Hello,

We build small workshop vacuum pumps for clamping tables and bagging. Each leaves with an analog dial vacuum gauge on its inlet tee, so the operator can see whether the part is held. We need 100,000 gauges a year and can pay up to €4 each, delivered.

The gauge must work without power and show vacuum against the surrounding air, from 0 to 1000 mbar, with a second scale in inHg. Our users care about 100 mbar of vacuum and up. There, the mbar marks should be 25 mbar apart or closer, and the reading within 2.5% of full scale with the dial upright at room temperature.

It screws into a female G1/8 port, sealed with tape, with the port centred behind the dial. Our fitters use a 14 mm open spanner and pull to 5 N·m. Neighbouring hoses leave room for 60 mm diameter and 50 mm overall length, including the thread. The tee is plastic and the pump shakes, so keep the gauge under 100 g.

It sees air or nitrogen, at -20 to 60 °C indoors. The pumps reach 20 mbar absolute, and the gauge must not leak enough to spoil that. Expect 25,000 pump-downs in its life.

The maker is an ordinary instrument works. It has moulding, machining centres, presses, automatic lathes, soldering and welding benches, and gear hobbing from module 0.3 up. Outside suppliers do die casting, sintering, forging, cold heading, spring and tube forming, extrusion, plating and painting.

Please send us a proposal.

Regards,
Purchasing, pump division

# The design

**What the gauge has to survive**

The largest pressure difference is one atmosphere, 0.1 N/mm², acting from outside on whatever holds the vacuum. It comes and goes 25,000 times. The largest outside load is the fitter's 5 N·m. The pointer needs almost no torque, so friction and slack matter more inside than strength. The room is 60 mm across and 50 mm long, and the mass limit is 100 g.

**A tube that curls round the movement**

Without power, the vacuum itself must move the pointer. A soldered diaphragm capsule would do it, but it moves along the dial's axis. It needs a crank to turn that motion into the dial's plane, and it stacks behind the movement. The gauge below is 43 mm long, so a capsule and crank deeper than 7 mm would break the limit.

A C-shaped Bourdon tube moves in the dial's plane and surrounds the movement. It is phosphor bronze, bent to 22 mm radius over 240 degrees, with a flat oval section of 11 x 1.6 mm and a 0.15 mm wall. Its outside is 45.6 mm across, inside a case with a 51.1 mm bore. I estimate that its tip swings 3.74 degrees from zero to full vacuum. The link's pin is 26 mm from the centre of that swing, so it travels 26 x 0.0653 = 1.70 mm. This must be tested.

**Everything hangs on the brass stem**

If the case carried the works, a knock on it could shift the tube against the movement. Instead one brass socket has the thread, spanner square, tube pocket and movement seat, and the case is only a cover. At the thread root, 8.566 mm across, 5 N·m gives 16 x 5000 / (π x 8.566³) = 41 MPa of shear.

The inlet is a 2.2 mm bore, met by a 2.2 mm cross drilling from the top. A 1.2 mm hole feeds the tube's pocket. A headed plug closes the drilling. Tube root, tube tip and plug are soldered, so no moving or rubber seal touches the vacuum.

**From 1.7 mm to 270 degrees**

Driving the pointer directly would need a lever of 1.70 / 4.71 rad = 0.36 mm, too short to make or adjust. A toothed sector with a 4.3 mm tail swings 22.5 degrees instead and turns a pinion twelve times as far.

The finest hob is module 0.3. With 12 and 144 teeth the shafts would be 23.4 mm apart, outside the tube's 21.2 mm inner radius. With 8 and 96 teeth they are 15.6 mm apart and fit. Eight teeth would be undercut, so the profile is shifted by 0.55 module.

Link and tail are within 4 degrees of square at mid-scale, which keeps the scale even. A loop in the tail is bent to set the span, and the link's bow is squeezed or spread to set linearity.

**Taking up the slack**

The link has 0.05 mm of play on each pin, and the teeth have backlash. A phosphor bronze hairspring, 0.05 x 0.15 mm with about 151 mm of working length, keeps the same faces touching. Its stiffness is EI/L = 105,000 x 1.56e-6 / 151 = 0.0011 N·mm per radian. Wound 250 degrees at rest, it gives 0.005 N·mm, and at full vacuum 0.010 N·mm. At the link that is 0.010 x 12 / 4.3 = 0.03 N. A stronger spring would load the dry pivots more.

**Pointer, pin and scale**

The full scale covers 270 degrees. Marks every 20 mbar are 5.4 degrees apart, or 1.6 mm at the 16.6 mm scale arc. Without vacuum the hairspring's preload draws the tube's tip back by as much as 30 mbar moves it, and there the pointer stands free at the zero mark. The stop pin is 4 degrees below. A pin 8 degrees up the scale, where the tube overcomes the preload, would hide the first 30 mbar.

Marks alone would not tell the operator what he reads. Figures 2.2 mm high therefore stand at every 200 mbar outside the marks and at every 5 inHg inside them, with the unit at the bottom of each row. They are stamped with the marks, and black paint is wiped into both, as they would otherwise be white on a white dial. Upright, three figures would be 4.2 mm wide where the bezel leaves 3.3 mm, so they follow the arc.

The pointer's hub locks on a 1:16 taper on the pinion shaft. It can therefore be pressed on at any angle, against a reference vacuum.

**A light cover**

The case is drawn from 0.4 mm steel and weighs about 6180 mm² x 0.4 x 0.00785 = 19 g. A zinc casting with a 1 mm wall would weigh 41 g and bring the gauge to about 102 g. A recess in the back takes the heads of the two case screws.

A screwed bezel needs a thread in both parts. At €4 a gauge I choose a drawn bezel, pushed over six ribs, with its edge closed behind them. The acrylic window grows 51.8 x 0.00007 x 40 = 0.15 mm when 40 degrees warmer. It has 0.4 mm of room across its diameter.

**What the volume asks of the shapes**

- **Socket:** forged, then turned, milled and drilled. Turned from round bar it would need 48 mm stock, 31 mm long, or about 470 g of brass. Forging asks for 3 degrees of draft and stock on the seats.
- **Plates, link, tip piece, sector blank, pointer and dial:** stamped. Bearing holes are sized afterwards.
- **Case and bezel:** blanked, drawn and painted, with rounded corners.
- **Plug, rivets, pillars, collet, stop pin and hub:** cold headed as plain stepped blanks. Cross holes, slit and clip groove follow.
- **Arbor and pinion shaft:** turned, because their running fits are 0.04 mm. The teeth are hobbed.
- **Tube and hairspring:** formed from flat tubing and flat wire.
- **Window:** moulded, with 1 degree of draft and a flat for the gate.

**Bought parts**

There are two each of M3 x 5, M2 x 5 and M1.6 x 3 screws, one DIN 6799 1.5 clip and one 1 x 8 taper pin.

**Order of assembly**

1. Solder plug and tube into the socket, and wash them through. Pinch the tube's free end, solder on the tip piece with its post, and test for leaks.
2. Rivet the link to the sector and press in the arbor. Fix hairspring and collet on the pinion shaft.
3. Build the movement between its plates, pin the hairspring's tail and wind it before the sector meshes.
4. Screw the movement to the socket with the link over the post. Fit the clip and set the span.
5. Fit the dial with its stop pin, then press on the pointer at 500 mbar of vacuum.
6. Fit the case and check the readings. Lay the window in the bezel, push it on and close its edge.

**Check against the brief**

- **Diameter, 60 mm:** met, 53.1 mm over the ribs.
- **Length, 50 mm:** met, 43 mm.
- **Mass, 100 g:** met, about 80 g.
- **Port and spanner:** met, G1/8 on the dial's axis with 7.5 mm of thread, and 13.8 mm across flats.
- **5 N·m:** met at the thread root, 41 MPa against about 70 MPa for yield in shear. The square's flats are only 3.5 mm long behind the case, and less at the corners, so their bearing under the spanner is to be tested.
- **No power:** met.
- **0 to 1000 mbar:** met on the dial, where the pointer has 12 x 22.5 = 270 degrees from the zero mark to 1000. The tube's swing behind it is an estimate, to be tested.
- **Two scales:** met, mbar outside and inHg inside, each with figures and its unit.
- **Marks, 25 mbar above 100 mbar:** met, 20 mbar.
- **Accuracy, 2.5%:** to be tested. I estimate 2.2% at full scale.
- **Leakage at 20 mbar:** to be tested on every gauge.
- **25,000 pump-downs:** to be tested, for both the tube and the dry pivots.
- **Shaking pump:** to be tested. Nothing damps the pointer. If it can't be read on the running pump, the movement needs a damper, which isn't in the model yet.
- **Air and nitrogen:** met, only brass, bronze and solder are wetted.
- **-20 to 60 °C:** to be tested. The window has room to grow.
- **€4:** not costed. Parts, work and delivery must be priced at 100,000 a year before release. Forging, stamping, cold heading and the closed bezel serve it.

I accept two weak spots. Lying face up, where the brief sets no accuracy, the gauge reads an estimated 1.8% more vacuum. Resetting the pointer means prising off the bezel and closing its edge again.

Two more stay open. Nothing throttles the inlet, so sudden venting throws the pointer against its pin. A throttle must be sized and added in the 2.2 mm bore. The window has 0.1 mm of play along the axis and can rattle on the pump, so it needs a closer rim or a spring ring.

design.py (build123d, millimetres) builds the pieces and their assembly, and ends with product, the parts list, where each made piece names the folder of its shop programs. Its other words: bodies: what moves as one, the first standing still; joins: how the copies of a body hold; joints: a tree, each at 0 in the pose drawn; holds_by: the pair that keeps a setting, or hand, or load; stops: copies that meet at the end of a range; loops: pins that close a linkage; couples: gears, screws, belts and cables; springs: their two ends; order: each copy with the way it comes from, and how far; show: about six seconds of the product at work; stands: false if it is held, hung or bolted down; mounted: what a wall, door or bench holds; tube: a soft hose that may be pinched shut; flexes: a piece that bends as the hinge; yearly: how many are made in a year; spec: the ratings, loads, sizes and flows of such a product.

FILE: design.py
from math import acos, atan2, cos, degrees, pi, radians, sin, sqrt, tan

from build123d import *


# Gauge frame: z runs from the case's back to the window; x is right and y up on the dial.

# Case, bezel and window
CASE_T, BEZEL_T = 0.4, 0.4
BEZEL_D, BEZEL_H, BODY_H = 53, 10.5, 28.5
OPENING_D, RIM_R, LIP_SLOPE = 45.8, 1.2, 32
LIP_LAND = 0.3  # flat edge for the punch
RIBS, RIB_R, RIB_FLAT, RIB_Z, BEZEL_GRIP = 6, 3, 0.3, 20.3, 0.1  # ribs under the bezel centre it and spring against it
EDGE_L, EDGE_FLARE = 1, 0.25  # the bezel's edge is flared to start over the ribs, then closed onto the case behind them
RIM_TRIM = 0.1  # the trimmed rim stands this much short of the window
CASE_D, CASE_EDGE_R = 51.9, 1.8
RECESS_H, RECESS_R, RECESS_DRAFT, RECESS_BLEND = 2.4, 12.7, 50, 1.5
BAY_W, BAY_R, BAY_CORNER = 17.5, 20, 4  # the part of the recess round the screws
CASE_SCREWS = [(-4.7, 15.5), (4.7, 15.5)]
WINDOW_D, WINDOW_T, WINDOW_DRAFT = 51.8, 2, 1
GATE_X = CASE_D / 2 - CASE_T  # a flat on the window's rim keeps the gate's stub clear of the bezel

# Socket
THREAD_D, THREAD_PITCH, THREAD_L, RUN_OUT = 9.728, 0.907, 7.5, 0.7  # ISO 228 G1/8
STEM_L, STEM_CHAMFER, NECK_D, NECK_Z, CONE_SLOPE = 14.5, 0.7, 10.5, -4.3, 26
SQUARE, SQUARE_PLAY = 13.8, 0.5  # ISO 272, for a 14 mm spanner
BORE_D, BORE_MOUTH = 2.2, 2.8
SEAT_Z = RECESS_H + CASE_T
BLOCK_W, BLOCK_T, HEEL_Y, FOOT_Y, TOP_Y, FOOT_Z = 14, 4.6, -8.5, 18, 23, 16.5
FORGE_STOCK, FORGE_DRAFT, FORGE_R = 1.1, 3, 1.5
BLOCK_Z, DUCT_Z = SEAT_Z + BLOCK_T, SEAT_Z + BLOCK_T / 2
BORE_L, FEED_D, POCKET_L, SOLDER_GAP = 20, 1.2, 3, 0.05
WELL_L, WELL_W, WELL_DEPTH = 5, 1.5, 1.5  # a well in the pocket's floor keeps spare solder from the feed hole
PLUG_L, PLUG_HEAD, PLUG_HEAD_H = 1.3, 3, 0.5
MOVEMENT_SCREWS = [(-5, 11), (5, 11)]
PEGS, PEG_D, PEG_H, PEG_HOLE, PEG_HOLE_L = [(-4.5, 5.5), (4.5, -5.5)], 2.45, 0.5, 2.5, 1  # half-sheared pegs locate the movement

# Bourdon tube and its tip piece
TUBE_R, TUBE_ARC, TUBE_W, TUBE_H, TUBE_WALL, TUBE_Z = 22, 240, 1.6, 11, 0.15, 9.4
KNEE_R, KNEE_ARC, TUBE_END = 8, 30, 7.5
PINCH_L, PINCH_H, PINCH_T = 5, 11.7, 2 * TUBE_WALL + SOLDER_GAP  # the solder in the seam is drawn as part of the tube
CURL, CURL_BACK = 3.74, 0.055  # degrees that the tip swings for 1 bar against the hairspring, 1.69 mm at the link, and back past its rest until the pointer meets its pin
ROOT_Y = (TUBE_R - KNEE_R) * cos(radians(KNEE_ARC)) + KNEE_R
TIP_T, TIP_BEND_R, TIP_LAP = 0.4, 0.32, 4.7
TIP_H = PINCH_H - 2 * TIP_BEND_R
LUG_W, LUG_X, LUG_Z = 4, 3.7, PINCH_H / 2

# Movement
MODULE, PINION_TEETH, SECTOR_TEETH = 0.3, 8, 96
SHIFT, PINION_BACKLASH, SECTOR_BACKLASH, PRESSURE_ANGLE = 0.55, 0.02, 0.06, 20  # shifted clear of undercut
RATIO, CENTRES = SECTOR_TEETH / PINION_TEETH, MODULE * (PINION_TEETH + SECTOR_TEETH) / 2
PINION_D, SECTOR_R = 3.2, MODULE * (SECTOR_TEETH / 2 + 1 - SHIFT)  # the pinion's tips are shortened to keep a land
PLATE_T, PLATE_GAP, PLATE_CORNER, END_PLAY = 1, 10, 2, 0.3
BACK_PLATE = [(-13.5, 14), (-13.5, 7), (2, -9), (12.5, -9), (8, 14)]
FRONT_PLATE = [(-13.5, 13.3), (-13.5, 8), (-8, 0), (-8, -18.6), (8, -18.6), (12, -1), (2.5, 7), (2.5, 11), (-1.9, 11), (-5, 7.9), (-10.4, 13.3)]
PILOT, PILOT_D = (0, -10.5), 3
BANK_L, BANK_ANGLE = 10.2, 3.5  # the second pillar stops the sector's arm this far behind its rest, so it stays in mesh without the link
COLLAR_BORE, COLLAR_H = 1.3, 0.6  # drawn collars lengthen the dial screws' threads
PILLAR_D, TENON_D, TENON_HOLE, TENON_HEAD = 3, 1.8, 1.9, 2.8
PIVOT_ANGLE, PIVOT_HOLE, PIVOT_L = 135, 1.2, 0.8
RUN, TIGHT, COLLET_TIGHT = 0.04, 0.02, 0.015  # running fits come off the shaft, press fits are added to it
NOSE_L, NOSE_TAPER, NOSE_TIGHT = 2.7, 1 / 16, 0.003  # the hub locks 0.05 up the taper, under about 120 N
ARBOR_D, SECTOR_BORE, SHANK_D, COLLET_BORE, COLLET_SEAT, HUB_BORE = 2.5, 1.5, 1.8, 1.9, 1.5, 1.1
SECTOR_T, SECTOR_FAN, SECTOR_RIM, SECTOR_ARM, SECTOR_BOSS, PINION_W = 0.8, 37.5, 2, 2, 1.8, 2.2
TAIL_L, TAIL_ANGLE, LOOP_W, LOOP_L, EYE_R = 4.3, 200, 1.4, 2.5, 1.3
LINK_T, LINK_W, LINK_BOW, LINK_EYE_R, LINK_HOLE, LINK_PLAY, LINK_END_PLAY = 0.5, 1.2, 1.5, 1.7, 1.9, 0.05, 0.3
SHOULDER_D, SHOULDER_L = LINK_HOLE - LINK_PLAY, LINK_T + LINK_END_PLAY
CLIP_D, CLIP_T, CLIP_MOUTH, GROOVE_D, GROOVE_W, GROOVE_LAND = 4, 0.4, 1.28, 1.5, 0.45, 0.8  # DIN 6799; the post is 0.15 under its least shaft, so that the groove can be rolled
RIVET_D, RIVET_HOLE, RIVET_HEAD, RIVET_HEAD_H, RIVET_SET, RIVET_SET_H = 1, 1.1, 2.8, 0.5, 1.6, 0.3
COLLET_D, SLIT_W, SLIT_DEPTH, STAKE_SPAN, TANG_L, TANG_R = 3.6, 0.4, 0.6, 0.9, 0.85, 0.15
HAIR_T, HAIR_W, HAIR_R, HAIR_PITCH, HAIR_TURNS, HAIR_END_R, HAIR_TAIL, HAIR_ANGLE = 0.05, 0.15, 2, 0.5, 6, 7, 3.5, 155
HAIR_PRELOAD = 250  # degrees: 0.005 N mm draws the tube's tip back by as much as 30 mbar moves it, and the zero mark stands there
PIN_D, PIN_L, PIN_TAPER, PIN_HOLE, PIN_REACH = 1, 8, 1 / 50, 1.1, 2  # ISO 2339; its small end is driven this far past the pillar's axis

# Dial and pointer; scale angles run anticlockwise from three o'clock
DIAL_D, DIAL_T, DIAL_HOLE, POINTER_LIFT = 49, 0.5, 3, 2
DIAL_SCREWS = [(-4.7, -15.3), (4.7, -15.3)]
TRAVEL, REST, MBAR_PER_INHG = 270, -45, 33.86  # the pointer rests at the zero mark and travels to full vacuum
MBAR_R, INHG_R, TICK_SHORT, TICK_LONG = 16.6, 15.5, 2, 3
LINE_W, BOLD_W = 0.24, 0.5
MBAR_FIGURES_R, INHG_FIGURES_R, FIGURE_GRID = 21.2, 10.8, 0.5
STROKES = {  # figures and letters as lines between grid points, each written xy; they stand on y = 2 and figures reach y = 6
    "0": "02 06 26 22 02", "1": "12 16 05", "2": "22 02 04 24 26 06", "3": "02 22 26 06,04 24", "4": "12 16 03 23", "5": "02 22 24 04 06 26",
    "6": "04 24 22 02 06 26", "8": "02 06 26 22 02,04 24", "m": "02 05 25 22,12 15", "b": "06 02 22 25 05", "a": "05 25 22 02 04 24", "r": "02 05 25",
    "i": "12 15,16 16", "n": "02 05 25 22", "H": "02 06,22 26,04 24", "g": "00 20 25 05 02 22"}
POINTER_T, POINTER_L, POINTER_ROOT_W, POINTER_TIP_W, POINTER_EYE = 0.3, 19.4, 1.9, 0.6, 5
FISHTAIL_L, FISHTAIL_W, FISHTAIL_CROWN, FISHTAIL_CORNER, WAIST_X, WAIST_W = 9, 6.2, 0.5, 0.9, -2, 2.2
HUB_D, HUB_FLANGE, HUB_SEAT, HUB_LIP, HUB_LIP_H, HUB_NECK, HUB_L = 4, 0.6, 2.6, 3.2, 0.3, 2, 2.4
STOP_R, STOP_BACK, STOP_D, STOP_H, STOP_COLLAR, STOP_COLLAR_H = 17.5, 4, 1, 3.2, 2, 0.4  # the pin stops the pointer 4 degrees below zero; its riveted end clears the front plate

# ISO 7045 screws by thread: head diameter, head height, clearance hole
SCREWS = {3: (5.6, 2.4, 3.4), 2: (4, 1.6, 2.2), 1.6: (3.2, 1.3, 1.8)}

# Levels along the axis
LIP_Z = BODY_H - BEZEL_T - RIM_R + RIM_R / cos(radians(LIP_SLOPE)) - ((BEZEL_D - OPENING_D) / 2 - RIM_R - LIP_LAND) * tan(radians(LIP_SLOPE))
WINDOW_Z = LIP_Z - WINDOW_T
CASE_H = WINDOW_Z - RIM_TRIM
PILLAR_Z = BLOCK_Z + PLATE_T
FRONT_Z = PILLAR_Z + PLATE_GAP
DIAL_Z = FRONT_Z + PLATE_T
POINTER_Z = DIAL_Z + DIAL_T + POINTER_LIFT
SECTOR_Z = TUBE_Z + LUG_Z + TIP_T + SHOULDER_L
HAIR_Z = PILLAR_Z + PLATE_GAP / 2
SHAFT_Z, SHAFT_L = PILLAR_Z + END_PLAY / 2, PLATE_GAP - END_PLAY
UP = (Align.CENTER, Align.CENTER, Align.MIN)


def polar(r, angle):
    return Vector(r * cos(radians(angle)), r * sin(radians(angle)))


def bearing(place):
    return degrees(atan2(Vector(place).Y, Vector(place).X))


# The linkage at rest; at half travel the sector points at the pinion and its tail is square to the link
PIVOT = polar(CENTRES, PIVOT_ANGLE)
SECTOR_TURN = PIVOT_ANGLE - 180 + TRAVEL / RATIO / 2
FOLD_AT = Vector(-TUBE_R, TUBE_END - sqrt(TIP_BEND_R**2 - PINCH_T**2 / 4))  # the tip piece's fold, pushed home on the tube's end
LUG_HOLE = (LUG_X, LUG_W / 2 - TIP_LAP)
TIP_PIN = FOLD_AT + LUG_HOLE
TAIL_PIN = PIVOT + polar(TAIL_L, SECTOR_TURN + TAIL_ANGLE)
LINK = TAIL_PIN - TIP_PIN
LINK_EYES = [(-LINK_PLAY / 2, 0), (LINK.length + LINK_PLAY / 2, 0)]  # longer by its play, so that both pins already bear on the side that they push
CURL_CENTRE = polar(TUBE_R * sin(radians(TUBE_ARC / 2)) / radians(TUBE_ARC / 2), 90 - KNEE_ARC - TUBE_ARC / 2)  # centroid of the arc

# The hairspring: a tang in the collet, growing half turns, a wider last one, and a tail that the taper pin wedges in the first pillar
TANG = Vector(HAIR_R - TANG_R - TANG_L, 0)
HAIR_COILS = [HAIR_R + HAIR_PITCH * (2 * k + 1) / 4 for k in range(2 * HAIR_TURNS)] + [(HAIR_R + HAIR_PITCH * HAIR_TURNS + HAIR_END_R) / 2]
PILLARS = [Vector((HAIR_T - PIN_HOLE) / 2 - HAIR_END_R, TANG_R - HAIR_TAIL / 2).rotate(Axis.Z, HAIR_ANGLE),
           PIVOT + Vector(BANK_L, (SECTOR_ARM + PILLAR_D) / 2).rotate(Axis.Z, SECTOR_TURN + BANK_ANGLE)]

# Round pieces as (diameter, z where that step ends); the first entry is where the piece begins
JOURNAL_D, GEAR_Z = PIVOT_HOLE - RUN, SECTOR_Z - SHAFT_Z
NOSE_Z = POINTER_Z + POINTER_T + HUB_FLANGE - HUB_L - SHAFT_Z - (JOURNAL_D - HUB_BORE - NOSE_TIGHT) / NOSE_TAPER
NOSE = (JOURNAL_D, JOURNAL_D - NOSE_TAPER * NOSE_L, NOSE_L)  # root, tip, length
TEETH_Z = GEAR_Z + (SECTOR_T - PINION_W) / 2
PINION = [(0, -PIVOT_L), (JOURNAL_D, 0), (SHANK_D, TEETH_Z - COLLET_SEAT), (COLLET_BORE + COLLET_TIGHT, TEETH_Z), (PINION_D, TEETH_Z + PINION_W),
          (SHANK_D, SHAFT_L), (JOURNAL_D, NOSE_Z)]
COLLET = [(0, HAIR_W / 2 - SLIT_DEPTH), (COLLET_D, SHAFT_Z + TEETH_Z - HAIR_Z)]  # it is pressed home against the pinion's teeth
ARBOR = [(0, -PIVOT_L), (JOURNAL_D, 0), (ARBOR_D, GEAR_Z), (SECTOR_BORE + TIGHT, SHAFT_L), (JOURNAL_D, SHAFT_L + PIVOT_L)]
HUB = [(0, POINTER_T + HUB_FLANGE - HUB_L), (HUB_NECK, -HUB_LIP_H), (HUB_LIP, 0), (HUB_SEAT, POINTER_T), (HUB_D, POINTER_T + HUB_FLANGE)]
PLUG = [(0, -PLUG_HEAD_H), (PLUG_HEAD, 0), (BORE_D - 2 * SOLDER_GAP, PLUG_L)]
STOP_PIN = [(0, -DIAL_T - RIVET_SET_H), (RIVET_SET, -DIAL_T), (RIVET_D, 0), (STOP_COLLAR, STOP_COLLAR_H), (STOP_D, STOP_H)]
RIVET = [(0, -SHOULDER_L - RIVET_HEAD_H), (RIVET_HEAD, -SHOULDER_L), (SHOULDER_D, 0), (RIVET_D, SECTOR_T), (RIVET_SET, SECTOR_T + RIVET_SET_H)]
POST = [(0, -TIP_T - RIVET_SET_H), (RIVET_SET, -TIP_T), (RIVET_D, 0), (SHOULDER_D, SHOULDER_L), (GROOVE_D, SHOULDER_L + GROOVE_W),
        (SHOULDER_D, SHOULDER_L + GROOVE_W + GROOVE_LAND)]
BLADE_W = POINTER_ROOT_W + (POINTER_TIP_W - POINTER_ROOT_W) * STOP_R / POINTER_L
STOP_AT = polar(STOP_R, REST - STOP_BACK) + polar((BLADE_W + STOP_D) / 2, REST - STOP_BACK - 90)


def stepped(steps):
    with BuildPart() as piece:
        for (_, start), (d, end) in zip(steps, steps[1:]):
            with Locations((0, 0, start)):
                Cylinder(d / 2, end - start, align=UP)
    return piece.part


def tooth_gap(teeth, shift, backlash):
    """One gap between involute teeth, centred on +x."""
    alpha, pitch_r = radians(PRESSURE_ANGLE), MODULE * teeth / 2
    base_r, root_r, top_r = pitch_r * cos(alpha), pitch_r - MODULE * (1.25 - shift), pitch_r + MODULE * (1.05 + shift)
    half = (MODULE * (pi / 2 - 2 * shift * tan(alpha)) + backlash) / (2 * pitch_r) - tan(alpha) + alpha
    low = max(base_r, root_r + 0.01)
    flank = [(r, degrees(half + tan(acos(base_r / r)) - acos(base_r / r))) for r in (low + (top_r - low) * k / 5 for k in range(6))]
    with BuildSketch() as gap:
        with BuildLine():
            Polyline((root_r, 0), polar(root_r, flank[0][1]), polar(*flank[0]))
            Spline([polar(*point) for point in flank])
            Line(polar(*flank[-1]), (top_r + MODULE, 0))
            mirror(about=Plane.XZ)
        make_face()
    return gap.sketch


def case_form(inset, height):
    """The solid within the case's outside (inset 0) or inside (inset CASE_T)."""
    grow, crest = inset * tan(radians(90 - RECESS_DRAFT) / 2), (BEZEL_D + BEZEL_GRIP) / 2 - BEZEL_T
    with BuildPart() as rib:
        Cylinder(RIB_R - inset, height - RIB_Z, rotation=(0, 0, 180), align=UP)
        Sphere(RIB_R - inset, -90, 0, rotation=(0, 0, 180), align=None)
    with BuildPart() as form:
        with Locations((0, 0, inset)):
            Cylinder(CASE_D / 2 - inset, height - inset, align=UP)
        fillet(form.edges().sort_by(Axis.Z)[0], CASE_EDGE_R - inset)
        with BuildSketch(Plane.XY.offset(RECESS_H + inset)) as floor:
            Rectangle(BAY_W + 2 * grow, CASE_D, align=(Align.CENTER, Align.MIN))
            Circle(BAY_R + grow, mode=Mode.INTERSECT)
            fillet(floor.vertices().group_by(Axis.Y)[-1], BAY_CORNER + grow)
            Circle(RECESS_R + grow)
            fillet(floor.vertices().filter_by_position(Axis.Y, 1, RECESS_R), BAY_CORNER - grow)
        extrude(amount=-RECESS_H, mode=Mode.SUBTRACT)
        walls = [f for f in form.faces(Select.LAST) if abs(f.normal_at().Z) < 0.01]
        draft(walls, Plane((0, 0, RECESS_H + inset), z_dir=(0, 0, -1)), RECESS_DRAFT)
        back, sunk = form.faces().filter_by(Plane.XY).sort_by(Axis.Z)[:2]
        fillet(sunk.edges(), RECESS_BLEND + inset)
        fillet(back.inner_wires()[0].edges(), RECESS_BLEND - inset)
        with Locations((0, 0, RIB_Z)), PolarLocations(crest + RIB_FLAT - RIB_R, RIBS, 90):
            add(rib.part)
        Cylinder(crest - inset, 3 * height, mode=Mode.INTERSECT)
    return form.part


def make_case():
    with BuildPart() as case:
        add(case_form(0, CASE_H))
        add(case_form(CASE_T, CASE_H), mode=Mode.SUBTRACT)
        with BuildSketch():
            RectangleRounded(SQUARE + SQUARE_PLAY, SQUARE + SQUARE_PLAY, CASE_T)
            with Locations(CASE_SCREWS):
                Circle(SCREWS[3][2] / 2)
        extrude(amount=SEAT_Z, mode=Mode.SUBTRACT)
    return case.part


def bezel_form(inset, flare):
    """The solid within the bezel's outside (inset 0) or inside (inset BEZEL_T); the rim's crest is at z = 0."""
    slope, r = radians(LIP_SLOPE), BEZEL_D / 2 - inset
    floor_r = OPENING_D / 2 + LIP_LAND + inset * tan(slope / 2)
    peak = (RIM_R - inset) * (1 / cos(slope) + tan(slope)) - RIM_R
    floor_z = peak - (r - floor_r) * tan(slope)
    with BuildPart() as form:
        with BuildSketch(Plane.XZ) as section:
            Polygon((0, -BODY_H), (r + flare, -BODY_H), (r + flare, -BEZEL_H), (r, EDGE_L - BEZEL_H), (r, peak), (floor_r, floor_z), (0, floor_z), align=None)
            fillet(section.vertices().sort_by(Axis.Y)[-1], RIM_R - inset)
        revolve()
    return form.part


def make_bezel(flare=BEZEL_T - (BEZEL_D - CASE_D) / 2):
    with BuildPart() as bezel:
        add(bezel_form(0, flare))
        add(bezel_form(BEZEL_T, flare), mode=Mode.SUBTRACT)
        split(bisect_by=Plane.XY.offset(-BEZEL_H))
        Hole(OPENING_D / 2)
    return bezel.part


def make_window():
    with BuildPart() as window:
        with BuildSketch():
            Circle(WINDOW_D / 2)
            split(bisect_by=Plane.YZ.offset(GATE_X), keep=Keep.BOTTOM)
        extrude(amount=WINDOW_T, taper=WINDOW_DRAFT)
    return window.part


def socket_forging():
    """Square, block and foot as forged, parted on x = 0, with stock on the faces that are cut."""
    flat, back, front, foot, nose = SQUARE / 2 + FORGE_STOCK, SEAT_Z - FORGE_STOCK, BLOCK_Z + FORGE_STOCK, FOOT_Y - FORGE_STOCK, NECK_Z - FORGE_STOCK
    with BuildPart() as forging:
        with BuildSketch(Plane.YZ) as side:
            Polygon((HEEL_Y, nose), (flat, nose), (flat, back), (TOP_Y, back), (TOP_Y, FOOT_Z), (foot, FOOT_Z), (foot, front), (HEEL_Y, front), align=None)
            fillet(side.vertices(), FORGE_R)
        extrude(amount=BLOCK_W / 2)
        draft(forging.faces().filter_by(Plane.YZ, reverse=True), Plane.YZ, FORGE_DRAFT)
        mirror(about=Plane.YZ)
    return forging.part


def make_socket():
    r, neck_r, thread_z = THREAD_D / 2, NECK_D / 2, THREAD_L + RUN_OUT - STEM_L
    with BuildPart() as stem:
        with BuildSketch(Plane.XZ):
            Polygon((0, -STEM_L), (r - STEM_CHAMFER, -STEM_L), (r, STEM_CHAMFER - STEM_L), (r, thread_z), (neck_r, thread_z + RUN_OUT), (neck_r, NECK_Z),
                    (SQUARE, NECK_Z + (SQUARE - neck_r) * tan(radians(CONE_SLOPE))), (SQUARE, SEAT_Z), (0, SEAT_Z), align=None)
        revolve()
        Box(SQUARE, SQUARE, 2 * STEM_L, mode=Mode.INTERSECT)
    with BuildPart() as socket:
        add(socket_forging())
        split(bisect_by=Plane.XY.offset(SEAT_Z))
        with Locations((0, FOOT_Y, BLOCK_Z)):  # the movement's seat
            Box(CASE_D, CASE_D, FOOT_Z, align=(Align.CENTER, Align.MAX, Align.MIN), mode=Mode.SUBTRACT)
        add(stem.part)
        with Locations(Plane((0, 0, -STEM_L), z_dir=(0, 0, -1))):  # inlet
            CounterSinkHole(BORE_D / 2, BORE_MOUTH / 2, BORE_L, 90)
        with Locations(Plane((0, TOP_Y, DUCT_Z), z_dir=(0, 1, 0))):  # cross drilling
            Hole(BORE_D / 2, TOP_Y)
        with BuildSketch(Plane.YZ.offset(BLOCK_W / 2)), Locations((ROOT_Y, TUBE_Z)):  # the tube's pocket
            SlotOverall(TUBE_H + 2 * SOLDER_GAP, TUBE_W + 2 * SOLDER_GAP, rotation=90)
        extrude(amount=-POCKET_L, mode=Mode.SUBTRACT)
        with BuildSketch(Plane.YZ.offset(BLOCK_W / 2 - POCKET_L)), Locations((ROOT_Y, DUCT_Z + (WELL_L - WELL_W) / 2)):
            SlotOverall(WELL_L, WELL_W, rotation=90)
        extrude(amount=-WELL_DEPTH, mode=Mode.SUBTRACT)
        with Locations(Plane((BLOCK_W / 2, ROOT_Y, DUCT_Z), z_dir=(1, 0, 0))):
            Hole(FEED_D / 2, BLOCK_W / 2)
        with Locations((0, 0, BLOCK_Z)), Locations(PEGS):
            Hole(PEG_HOLE / 2, PEG_HOLE_L)
        for d, places in ((3, CASE_SCREWS), (2, MOVEMENT_SCREWS)):
            with Locations(places):  # tapped M3 and M2
                Hole(d / 2)
    return socket.part


def make_plug():
    """Its head keeps it clear of the tube's feed hole while the solder runs."""
    return stepped(PLUG)


def tube_blank(end=TUBE_END):
    root = (BLOCK_W / 2 - POCKET_L, ROOT_Y, 0)
    with BuildPart() as tube:
        with BuildLine():
            run = PolarLine(root, POCKET_L, 0)
            for r, arc in ((KNEE_R, KNEE_ARC), (TUBE_R, TUBE_ARC)):
                run = JernArc(run @ 1, run % 1, r, -arc)
            if end:
                PolarLine(run @ 1, end, 90)
        with BuildSketch(Plane(root, x_dir=(0, 0, 1), z_dir=(1, 0, 0))):
            SlotOverall(TUBE_H, TUBE_W)
            SlotOverall(TUBE_H - 2 * TUBE_WALL, TUBE_W - 2 * TUBE_WALL, mode=Mode.SUBTRACT)
        sweep()
    return tube.part


def make_bourdon_tube():
    """The free end is pinched flat; solder fills the seam from edge to edge."""
    across = Plane((-TUBE_R, 0, 0), x_dir=(0, 0, 1), z_dir=(0, 1, 0))
    pinch = across.offset(TUBE_END - PINCH_L)
    with BuildPart() as tube:
        for wall, mode in ((0, Mode.ADD), (TUBE_WALL, Mode.SUBTRACT)):
            with BuildSketch(across):
                SlotOverall(TUBE_H - 2 * wall, TUBE_W - 2 * wall)
            with BuildSketch(pinch):
                SlotOverall(PINCH_H - 2 * wall, PINCH_T - 2 * wall)
            loft(mode=mode)
        with BuildSketch(pinch):
            SlotOverall(PINCH_H, PINCH_T)
        extrude(amount=PINCH_L)
        add(tube_blank(0))
    return tube.part


def make_tip_piece():
    """A hem, soldered over the tube's pinched end; its lug lies on the tube's edge and carries the link."""
    with BuildPart() as tip:
        for t, mode in ((TIP_T, Mode.ADD), (0, Mode.SUBTRACT)):
            with BuildSketch():
                Circle(TIP_BEND_R + t)
                Rectangle(2 * (TIP_BEND_R + t), TIP_LAP, align=(Align.CENTER, Align.MAX))
            extrude(amount=TIP_H / 2, both=True, mode=mode)
            with BuildSketch(Plane.XZ.offset(-LUG_HOLE[1])), Locations((0, LUG_Z - TIP_BEND_R)):
                Circle(TIP_BEND_R + t)
                Rectangle(LUG_W, LUG_W, align=(Align.CENTER, Align.MAX), mode=Mode.SUBTRACT)
                Rectangle(LUG_X, TIP_BEND_R + t, align=Align.MIN)
            extrude(amount=LUG_W / 2, both=True, mode=mode)
        with Locations((*LUG_HOLE, LUG_Z)):
            Cylinder(LUG_W / 2, TIP_T, align=UP)
            Hole(RIVET_HOLE / 2)
    return tip.part


def make_link():
    """Its bow is squeezed or spread to set the linearity."""
    with BuildPart() as link:
        with BuildSketch() as outline:
            with BuildLine(mode=Mode.PRIVATE):
                bow = SagittaArc(*LINK_EYES, LINK_BOW)
            SlotArc(bow, LINK_W)
            with Locations(LINK_EYES):
                Circle(LINK_EYE_R)
            fillet([v for v in outline.vertices() if abs(v.Y) > 0.01], LINK_T)
        extrude(amount=LINK_T)
        with Locations(LINK_EYES):
            Hole(LINK_HOLE / 2)
    return link.part


def make_tip_rivet():
    """A grooved post, set in the lug before that is soldered on; the link drops over it and a clip keeps it there."""
    return stepped(POST)


def make_link_clip():
    with BuildPart() as clip:
        with BuildSketch():
            Circle(CLIP_D / 2)
            Circle(GROOVE_D / 2, mode=Mode.SUBTRACT)
            Rectangle(CLIP_D, CLIP_MOUTH, align=(Align.MAX, Align.CENTER), mode=Mode.SUBTRACT)
        extrude(amount=CLIP_T)
    return clip.part


def make_tail_rivet():
    """A shouldered rivet as set; the link turns on the shoulder."""
    return stepped(RIVET)


def plate(corners, screws, screw_hole, outer_face):
    with BuildPart() as piece:
        with BuildSketch() as outline:
            Polygon(*corners, align=None)
            fillet(outline.vertices(), PLATE_CORNER)
        extrude(amount=PLATE_T)
        with Locations((0, 0), PIVOT):
            Hole(PIVOT_HOLE / 2)
        with Locations(screws):
            Hole(screw_hole / 2)
        with Locations([Pos(place) * outer_face for place in PILLARS]):
            CounterSinkHole(TENON_HOLE / 2, TENON_HEAD / 2, counter_sink_angle=90)
    return piece.part


def make_back_plate():
    with BuildPart() as back:
        add(plate(BACK_PLATE, MOVEMENT_SCREWS, SCREWS[2][2], Rot(X=180)))
        for z, mode in ((0, Mode.ADD), (PLATE_T, Mode.SUBTRACT)):
            with Locations(PEGS), Locations((0, 0, z - PEG_H)):
                Cylinder(PEG_D / 2, PEG_H, align=UP, mode=mode)
    return back.part


def make_front_plate():
    with BuildPart() as front:
        add(plate(FRONT_PLATE, DIAL_SCREWS, 1.6, Pos(Z=PLATE_T)))
        with Locations(DIAL_SCREWS), Locations((0, 0, -COLLAR_H)):  # tapped M1.6
            Cylinder((COLLAR_BORE + PLATE_T) / 2, COLLAR_H, align=UP)
            Hole(1.6 / 2)
        with Locations(PILOT):
            Hole(PILOT_D / 2)
    return front.part


def make_pillar():
    """Both tenons are riveted flush into the plates' countersinks. The two pillars are alike; one's cross hole takes the hairspring."""
    end, flare = PLATE_GAP / 2 + PLATE_T, (TENON_HEAD - TENON_D) / 2
    with BuildPart() as pillar:
        Cylinder(PILLAR_D / 2, PLATE_GAP / 2, align=UP)
        Cylinder(TENON_D / 2, end, align=UP)
        with Locations((0, 0, end - flare)):
            Cone(TENON_D / 2, TENON_HEAD / 2, flare, align=UP)
        mirror(about=Plane.XY)
        with Locations(Plane.XZ):
            Hole(PIN_HOLE / 2)
    return pillar.part


def sector_blank():
    """The loop in the tail is bent to set the span."""
    eye, aside = polar(TAIL_L, TAIL_ANGLE), polar(LOOP_L, TAIL_ANGLE - 90)
    with BuildPart() as blank:
        with BuildSketch() as outline:
            Polygon((0, 0), polar(2 * SECTOR_R, -SECTOR_FAN / 2), polar(2 * SECTOR_R, SECTOR_FAN / 2), align=None)
            Circle(SECTOR_R, mode=Mode.INTERSECT)
            Circle(SECTOR_R - SECTOR_RIM, mode=Mode.SUBTRACT)
            Rectangle(SECTOR_R - SECTOR_RIM / 2, SECTOR_ARM, align=(Align.MIN, Align.CENTER))
            Circle(SECTOR_BOSS)
            with BuildLine(mode=Mode.PRIVATE) as loop:
                Line((0, 0), aside)
                JernArc(aside, aside, TAIL_L / 2, 180)
                Line(eye + aside, eye)
            SlotArc(loop.wire(), LOOP_W)
            with Locations(eye):
                Circle(EYE_R)
        extrude(amount=SECTOR_T)
        Hole(SECTOR_BORE / 2)
        with Locations(eye):
            Hole(RIVET_HOLE / 2)
    return blank.part


def make_sector():
    gap = tooth_gap(SECTOR_TEETH, -SHIFT, SECTOR_BACKLASH)
    with BuildPart() as sector:
        add(sector_blank())
        with BuildSketch(), PolarLocations(0, round(SECTOR_TEETH * SECTOR_FAN / 360) + 1, -SECTOR_FAN / 2, SECTOR_FAN, endpoint=True):
            add(gap)
        extrude(amount=SECTOR_T, mode=Mode.SUBTRACT)
    return sector.part


def make_sector_arbor():
    return stepped(ARBOR)


def make_pinion():
    gap = tooth_gap(PINION_TEETH, SHIFT, PINION_BACKLASH)
    with BuildPart() as pinion:
        add(stepped(PINION))
        with Locations((0, 0, NOSE_Z)):
            Cone(NOSE[0] / 2, NOSE[1] / 2, NOSE_L, align=UP)
        with BuildSketch(), PolarLocations(0, PINION_TEETH):
            add(gap)
        extrude(amount=SHAFT_L, mode=Mode.SUBTRACT)
    return pinion.part


def collet_blank():
    with BuildPart() as blank:
        add(stepped(COLLET))
        Hole(COLLET_BORE / 2)
        with BuildSketch(Plane.XY.offset(HAIR_W / 2)):
            Rectangle(COLLET_D, SLIT_W)
        extrude(amount=-SLIT_DEPTH, mode=Mode.SUBTRACT)
    return blank.part


def make_collet():
    """Two punch marks close one side of the slit round the hairspring's tang."""
    with BuildPart() as collet:
        add(stepped(COLLET))
        Hole(COLLET_BORE / 2)
        with BuildSketch(Plane.XY.offset(HAIR_W / 2)):
            Rectangle(COLLET_D, SLIT_W, align=(Align.MAX, Align.CENTER))
            with GridLocations(0, STAKE_SPAN, 1, 2):
                Rectangle(COLLET_D, SLIT_W / 2, align=(Align.MIN, Align.CENTER))
        extrude(amount=-SLIT_DEPTH, mode=Mode.SUBTRACT)
        Box(2 * COLLET_D, HAIR_T, HAIR_W, mode=Mode.SUBTRACT)
    return collet.part


def make_hairspring():
    """Vacuum opens the coils, so they never crowd."""
    with BuildPart() as spring:
        with BuildLine():
            run = PolarLine(TANG, TANG_L, 0)
            for r, arc in ((TANG_R, 90), *((r, 180) for r in HAIR_COILS)):
                run = JernArc(run @ 1, run % 1, r, arc)
            PolarLine(run @ 1, HAIR_TAIL, -90)
        with BuildSketch(Plane(TANG, x_dir=(0, 0, 1), z_dir=(1, 0, 0))):
            Rectangle(HAIR_W, HAIR_T)
        sweep()
    return spring.part


def make_taper_pin():
    with BuildPart() as pin:
        Cone(PIN_D / 2, (PIN_D + PIN_TAPER * PIN_L) / 2, PIN_L, align=UP)
    return pin.part


def scales():
    """For each scale: the radius of its arc, and its ticks as (angle, radius of the free end, width)."""
    found = []
    for r, way, mbar, count, long, bold in ((MBAR_R, 1, 20, 50, 5, 5), (INHG_R, -1, MBAR_PER_INHG / 2, 60, 2, 10)):
        ticks = [(REST + TRAVEL * k * mbar / 1000, r + way * (TICK_SHORT if k % long else TICK_LONG), LINE_W if k % bold else BOLD_W) for k in range(count + 1)]
        found.append((r, ticks))
    return found


def lettering(text, r, angle):
    """Figures or a unit, centred on a scale's row and turned to follow it, but never upside down."""
    with BuildSketch() as strokes:
        for k, sign in enumerate(text):
            for stroke in STROKES[sign].split(","):
                points = [Vector(int(x) + 3 * k - (3 * len(text) - 1) / 2, int(y) - 4) * FIGURE_GRID for x, y in stroke.split()]
                for a, b in zip(points, points[1:]):
                    with Locations((a + b) * 0.5):
                        Rectangle((b - a).length + LINE_W, LINE_W, rotation=bearing(b - a))
    return Pos(polar(r, angle)) * Rot(Z=angle % 180 - 90) * strokes.sketch


def make_dial():
    vee = lambda w: [(0, -w / 2), (w, w / 2), (-w, w / 2)]
    rows = ((MBAR_FIGURES_R, "mbar", 1, range(0, 1001, 200)), (INHG_FIGURES_R, "inHg", MBAR_PER_INHG, range(0, 31, 5)))
    texts = [lettering(text, r, angle) for r, unit, mbar, figures in rows
             for text, angle in [(unit, -90)] + [(str(n), REST + TRAVEL * n * mbar / 1000) for n in figures]]
    with BuildPart() as dial:
        Cylinder(DIAL_D / 2, DIAL_T, align=UP)
        for d, places in ((DIAL_HOLE, [(0, 0)]), (SCREWS[1.6][2], DIAL_SCREWS), (RIVET_HOLE, [STOP_AT])):
            with Locations(places):
                Hole(d / 2)
        for r, ticks in scales():
            with BuildSketch(Plane(polar(r, REST) + (0, 0, DIAL_T), x_dir=polar(1, REST), z_dir=polar(1, REST - 90))):
                Polygon(*vee(LINE_W), align=None)
            revolve(revolution_arc=ticks[-1][0] - REST, mode=Mode.SUBTRACT)
            for end, w in sorted({tick[1:] for tick in ticks}):
                angles = [tick[0] for tick in ticks if tick[1:] == (end, w)]
                with BuildSketch(*[Plane(polar(r, a) + (0, 0, DIAL_T), x_dir=polar(1, a + 90), z_dir=polar(1, a)) for a in angles]):
                    Polygon(*vee(w), align=None)
                extrude(amount=end - r, mode=Mode.SUBTRACT)
        with BuildSketch(Plane.XY.offset(DIAL_T)):
            for text in texts:
                add(text)
        extrude(amount=-LINE_W / 2, mode=Mode.SUBTRACT)
    return dial.part


def make_stop_pin():
    return stepped(STOP_PIN)


def make_pointer():
    with BuildPart() as pointer:
        with BuildSketch() as outline:
            with BuildLine():
                blade = Polyline((POINTER_L, 0), (POINTER_L, POINTER_TIP_W / 2), (0, POINTER_ROOT_W / 2), (WAIST_X, WAIST_W / 2))
                flare = TangentArc(blade @ 1, (FISHTAIL_CROWN - FISHTAIL_L, FISHTAIL_W / 2), tangent=blade % 1)
                mirror(about=Plane.XZ)
                ThreePointArc(flare @ 1, (-FISHTAIL_L, 0), flare @ 1 - (0, FISHTAIL_W))
            make_face()
            fillet(outline.vertices().group_by(Axis.X)[0], FISHTAIL_CORNER)
            Circle(POINTER_EYE / 2)
        extrude(amount=POINTER_T)
        Hole(HUB_SEAT / 2)
    return pointer.part


def make_pointer_hub(steps=HUB):
    with BuildPart() as hub:
        add(stepped(steps))
        with Locations((0, 0, steps[0][1])):
            Cone(HUB_BORE / 2, (HUB_BORE - NOSE_TAPER * HUB_L) / 2, HUB_L, align=UP, mode=Mode.SUBTRACT)
    return hub.part


def make_screw(d, length):
    head_d, head_h, _ = SCREWS[d]
    with BuildPart() as screw:
        add(stepped([(0, -length), (d, 0), (head_d, head_h)]))
        fillet(screw.edges().sort_by(Axis.Z)[-1], 0.55 * head_h)
        for turn in (0, 90):  # cross recess
            with BuildSketch(Plane((0, 0, head_h), x_dir=polar(1, turn), z_dir=polar(1, turn - 90))):
                Polygon((-0.55 * d, 0), (-0.15 * d, -0.7 * head_h), (0.15 * d, -0.7 * head_h), (0.55 * d, 0), align=None)
            extrude(amount=0.12 * d, both=True, mode=Mode.SUBTRACT)
        if d == 3:  # the case screws also take a flat blade
            with Locations((0, 0, head_h)):
                Box(head_d, 0.8, 0.8 * head_h, mode=Mode.SUBTRACT)
    return screw.part


GAUGE = Plane((0, 0, BEZEL_D / 2), x_dir=(0, -1, 0), z_dir=(-1, 0, 0))
FRONT, BACK = [-1, 0, 0], [1, 0, 0]


def at(z, place=(0, 0), turn=0):
    return GAUGE.location * Pos(Vector(place) + (0, 0, z)) * Rot(Z=turn)


def point(z, place=(0, 0)):
    return list(at(z, place).position)


def made(name, material, finish="brass", **more):
    return {name: {"folder": name.lower().replace(" ", "_"), "material": material, "finish": finish, **more}}


def put(*copies, way=FRONT, travel=20):
    return {"put": list(copies), "from": way, "travel": travel}


if __name__ == "__main__":
    pillar, case_screw, movement_screw, dial_screw = make_pillar(), make_screw(3, 5), make_screw(2, 5), make_screw(1.6, 3)  # lengths
    assembly = Compound(children=[
        at(0) * make_socket(),  # Socket-1
        at(DUCT_Z, (0, TOP_Y)) * Rot(X=90) * make_plug(),  # Plug-1
        at(TUBE_Z) * make_bourdon_tube(),  # Bourdon tube-1
        at(TUBE_Z, FOLD_AT) * make_tip_piece(),  # Tip piece-1
        at(SECTOR_Z - SHOULDER_L, TIP_PIN) * make_tip_rivet(),  # Tip rivet-1
        at(SECTOR_Z, TIP_PIN, 180) * make_link_clip(),  # Link clip-1
        at(SECTOR_Z - LINK_T - LINK_END_PLAY / 2, TIP_PIN, bearing(LINK)) * make_link(),  # Link-1
        at(SECTOR_Z, TAIL_PIN) * make_tail_rivet(),  # Tail rivet-1
        at(BLOCK_Z) * make_back_plate(),  # Back plate-1
        *[at(HAIR_Z, place, HAIR_ANGLE) * pillar for place in PILLARS],  # Pillar
        at(FRONT_Z) * make_front_plate(),  # Front plate-1
        at(SHAFT_Z, PIVOT) * make_sector_arbor(),  # Sector arbor-1
        at(SECTOR_Z, PIVOT, SECTOR_TURN) * make_sector(),  # Sector-1
        at(SHAFT_Z, turn=PIVOT_ANGLE - TRAVEL / 2 + 180 / PINION_TEETH) * make_pinion(),  # Pinion-1
        at(HAIR_Z, turn=HAIR_ANGLE) * make_collet(),  # Collet-1
        at(HAIR_Z, turn=HAIR_ANGLE) * make_hairspring(),  # Hairspring-1
        at(HAIR_Z, PILLARS[0], HAIR_ANGLE) * Pos(-HAIR_T / 2, -PIN_REACH) * Rot(X=-90) * make_taper_pin(),  # Taper pin-1
        *[at(PILLAR_Z, place) * movement_screw for place in MOVEMENT_SCREWS],  # Movement screw
        at(DIAL_Z) * make_dial(),  # Dial-1
        at(DIAL_Z + DIAL_T, STOP_AT) * make_stop_pin(),  # Stop pin-1
        *[at(DIAL_Z + DIAL_T, place) * dial_screw for place in DIAL_SCREWS],  # Dial screw
        at(POINTER_Z) * make_pointer_hub(),  # Pointer hub-1
        at(POINTER_Z, turn=REST) * make_pointer(),  # Pointer-1
        at(0) * make_case(),  # Case-1
        *[at(RECESS_H, place, 55) * Rot(X=180) * case_screw for place in CASE_SCREWS],  # Case screw
        at(WINDOW_Z) * make_window(),  # Window-1
        at(BODY_H) * make_bezel(),  # Bezel-1
    ])

product = {
    "name": "Bourdon vacuum gauge, 53 mm, centre-back G1/8",
    "yearly": 100000,
    "pieces": {
        **made("Socket", "brass CW617N", threads=[{"male": True, "d": THREAD_D, "pitch": THREAD_PITCH, "from": [0, 0, -STEM_L], "to": [0, 0, THREAD_L - STEM_L]}]),
        **made("Plug", "brass C260"),
        **made("Bourdon tube", "phosphor bronze", "bronze", set=True),  # pinched once its root is soldered and washed through
        **made("Tip piece", "brass C260"),
        **made("Tip rivet", "brass C260", set=True),
        **made("Link", "brass C260"),
        **made("Tail rivet", "brass C260", set=True),
        **made("Back plate", "brass C260"),
        **made("Pillar", "brass C260", set=True),
        **made("Front plate", "brass C260"),
        **made("Sector arbor", "stainless steel 303", "stainless steel"),
        **made("Sector", "brass C260"),
        **made("Pinion", "brass C360"),
        **made("Collet", "brass C260", set=True),
        **made("Hairspring", "phosphor bronze", "bronze", flexible=True),
        **made("Dial", "aluminium 5052-H32", "white paint"),  # black paint, not listed, is wiped into its stamped marks and figures
        **made("Stop pin", "nickel silver", "nickel", set=True),
        **made("Pointer hub", "brass C260", set=True),
        **made("Pointer", "aluminium 5052-H32", "black paint"),
        **made("Case", "steel DC01", "black paint"),
        **made("Window", "acrylic", "clear"),
        **made("Bezel", "steel DC01", "black paint", set=True),
        "Link clip": {"bought": "DIN6799 1.5"},
        "Taper pin": {"bought": "taper pin ISO 2339 1 x 8", "material": "brass", "finish": "brass"},
        # The screws are set with locking varnish, which is not listed
        "Case screw": {"bought": "ISO7045 M3x5", "finish": "nickel"},  # the variant with a slot across its recess
        "Movement screw": {"bought": "ISO7045 M2x5", "finish": "nickel"},
        "Dial screw": {"bought": "ISO7045 M1.6x3", "finish": "nickel"},
    },
    "bodies": {
        "frame": ["Socket-1"],
        "tip": ["Tip piece-1", "Tip rivet-1", "Link clip-1"],
        "link": ["Link-1"],
        "sector": ["Sector-1", "Sector arbor-1", "Tail rivet-1"],
        "pointer": ["Pinion-1", "Collet-1", "Pointer hub-1", "Pointer-1"],
    },
    "joins": [
        ["Plug-1", "Socket-1", "solder"], ["Bourdon tube-1", "Socket-1", "solder"], ["Tip piece-1", "Bourdon tube-1", "solder"],  # solder fills and seals the gaps of 0.05 to 0.15 and is not drawn
        ["Taper pin-1", "Pillar-1", "press"], ["Pillar-1", "Hairspring-1", "clamp"],  # the pin wedges the tail against the side of the hole, 0.02 tight with it
        *[[f"Pillar-{k}", f"{side} plate-1", "stake"] for k in (1, 2) for side in ("Back", "Front")],
        ["Tip rivet-1", "Tip piece-1", "stake"], ["Tail rivet-1", "Sector-1", "stake"], ["Link clip-1", "Tip rivet-1", "snap"],
        ["Stop pin-1", "Dial-1", "stake"], ["Pointer hub-1", "Pointer-1", "stake"],
        ["Sector arbor-1", "Sector-1", "press"], ["Pinion-1", "Collet-1", "press"],
        ["Pinion-1", "Pointer hub-1", "press"],  # a locking taper, pushed on at the 500 mbar tick under a reference vacuum
        ["Bezel-1", "Case-1", "crimp"],  # held down on the window while its edge is closed behind the ribs
    ],
    "joints": [
        {"name": "tube", "type": "hinge", "on": "frame", "moves": "tip", "at": point(TUBE_Z, CURL_CENTRE), "axis": BACK, "range": [-CURL_BACK, CURL], "flexes": "Bourdon tube-1", "holds_by": "load"},  # the tube bends all along its arc
        {"name": "link", "type": "hinge", "on": "tip", "moves": "link", "at": point(SECTOR_Z, TIP_PIN), "axis": BACK, "range": [-4.9, 0.1]},
        {"name": "sector", "type": "hinge", "on": "frame", "moves": "sector", "at": point(SECTOR_Z, PIVOT), "axis": BACK, "range": [-STOP_BACK / RATIO, TRAVEL / RATIO]},
        {"name": "pointer", "type": "hinge", "on": "frame", "moves": "pointer", "at": point(SECTOR_Z), "axis": FRONT, "range": [-STOP_BACK, TRAVEL], "holds_by": "load"},  # stands free at zero; the pin catches it when venting throws it back, and full vacuum ends its travel
    ],
    "loops": [{"between": ["link", "sector"], "at": point(SECTOR_Z, TAIL_PIN), "axis": BACK}],
    "couples": [{"follows": "pointer", "drive": "sector", "ratio": RATIO, "between": ["Pinion-1", "Sector-1"]}],
    "stops": [{"joint": "pointer", "at": -STOP_BACK, "between": ["Pointer-1", "Stop pin-1"]}],
    "springs": [{"copy": "Hairspring-1", "from": ["frame", point(HAIR_Z, PILLARS[0])], "to": ["pointer", point(HAIR_Z, TANG.rotate(Axis.Z, HAIR_ANGLE))]}],  # pinned in the pillar, staked in the collet
    "order": [
        {"put": ["Socket-1"]},
        put("Plug-1", way=[0, 0, 1]),
        {"put": ["Bourdon tube-1"], "path": [[0, -POCKET_L - 1, 0], [-20, 0, 0]]},
        {"group": "tip", "steps": [{"put": ["Tip piece-1"]}, put("Tip rivet-1")]},
        put("@tip", way=[0, 0, 1], travel=30),
        {"group": "sector", "steps": [{"put": ["Tail rivet-1"]}, put("Link-1"), put("Sector-1"), put("Sector arbor-1", way=BACK)]},
        {"group": "pinion", "steps": [{"put": ["Hairspring-1"]}, put("Collet-1"), put("Pinion-1")]},
        {"group": "movement", "steps": [  # the hairspring's tail is threaded and pinned, and its preload is wound on before the sector meshes
            {"put": ["Back plate-1"]}, put("Pillar-1", "Pillar-2"), put("@pinion"),
            put("Taper pin-1", way=list(Plane(at(0, turn=HAIR_ANGLE)).y_dir), travel=30), put("@sector"), put("Front plate-1")]},
        put("@movement"),
        put("Movement screw-1", "Movement screw-2"),
        put("Link clip-1", way=[0, 1, 0]),
        {"group": "dial", "steps": [{"put": ["Dial-1"]}, put("Stop pin-1")]},
        put("@dial"),
        put("Dial screw-1", "Dial screw-2"),
        {"group": "pointer", "steps": [{"put": ["Pointer-1"]}, put("Pointer hub-1")]},
        put("@pointer"),
        put("Case-1", way=BACK, travel=45),
        put("Case screw-1", "Case screw-2", way=BACK),
        {"group": "bezel", "steps": [{"put": ["Bezel-1"]}, put("Window-1", way=BACK)]},  # face down, so that the bezel centres the window
        put("@bezel"),
    ],
    "show": [{"move": {"tube": 0.5 * CURL}, "seconds": 1.2}, {"move": {"tube": 0.98 * CURL}, "seconds": 3}, {"move": {"tube": 0}, "seconds": 1.8}],
    "stands": False,
    "mounted": ["Socket-1"],
    "spec": {
        "size": [BODY_H + STEM_L, BEZEL_D, BEZEL_D], "grams": 80, "mates": [["Socket-1", "G1/8", point(-STEM_L), BACK]],
        "vacuum": ["Socket-1", "Plug-1", "Bourdon tube-1", "Tip piece-1"], "wetted": ["Socket-1", "Plug-1", "Bourdon tube-1", "Tip piece-1"],
        "meets": ["air", "N2"], "mbar": 20, "bar": 1, "range_c": [-20, 60],
        "flows": [{"of": "air", "bar": 1, "in": point(1 - STEM_L), "out": point(TUBE_Z, (-TUBE_R, -1)), "bore": 1}],  # no outlet: out is the tube's sealed tip, and the 1 bar is vacuum
        "loads": [{"in": "Bourdon tube-1", "bar": 1}],  # it presses from outside
        "work": [{"drive": "tube", "by": "fluid", "out": "pointer", "travel": TRAVEL}],
    },
}
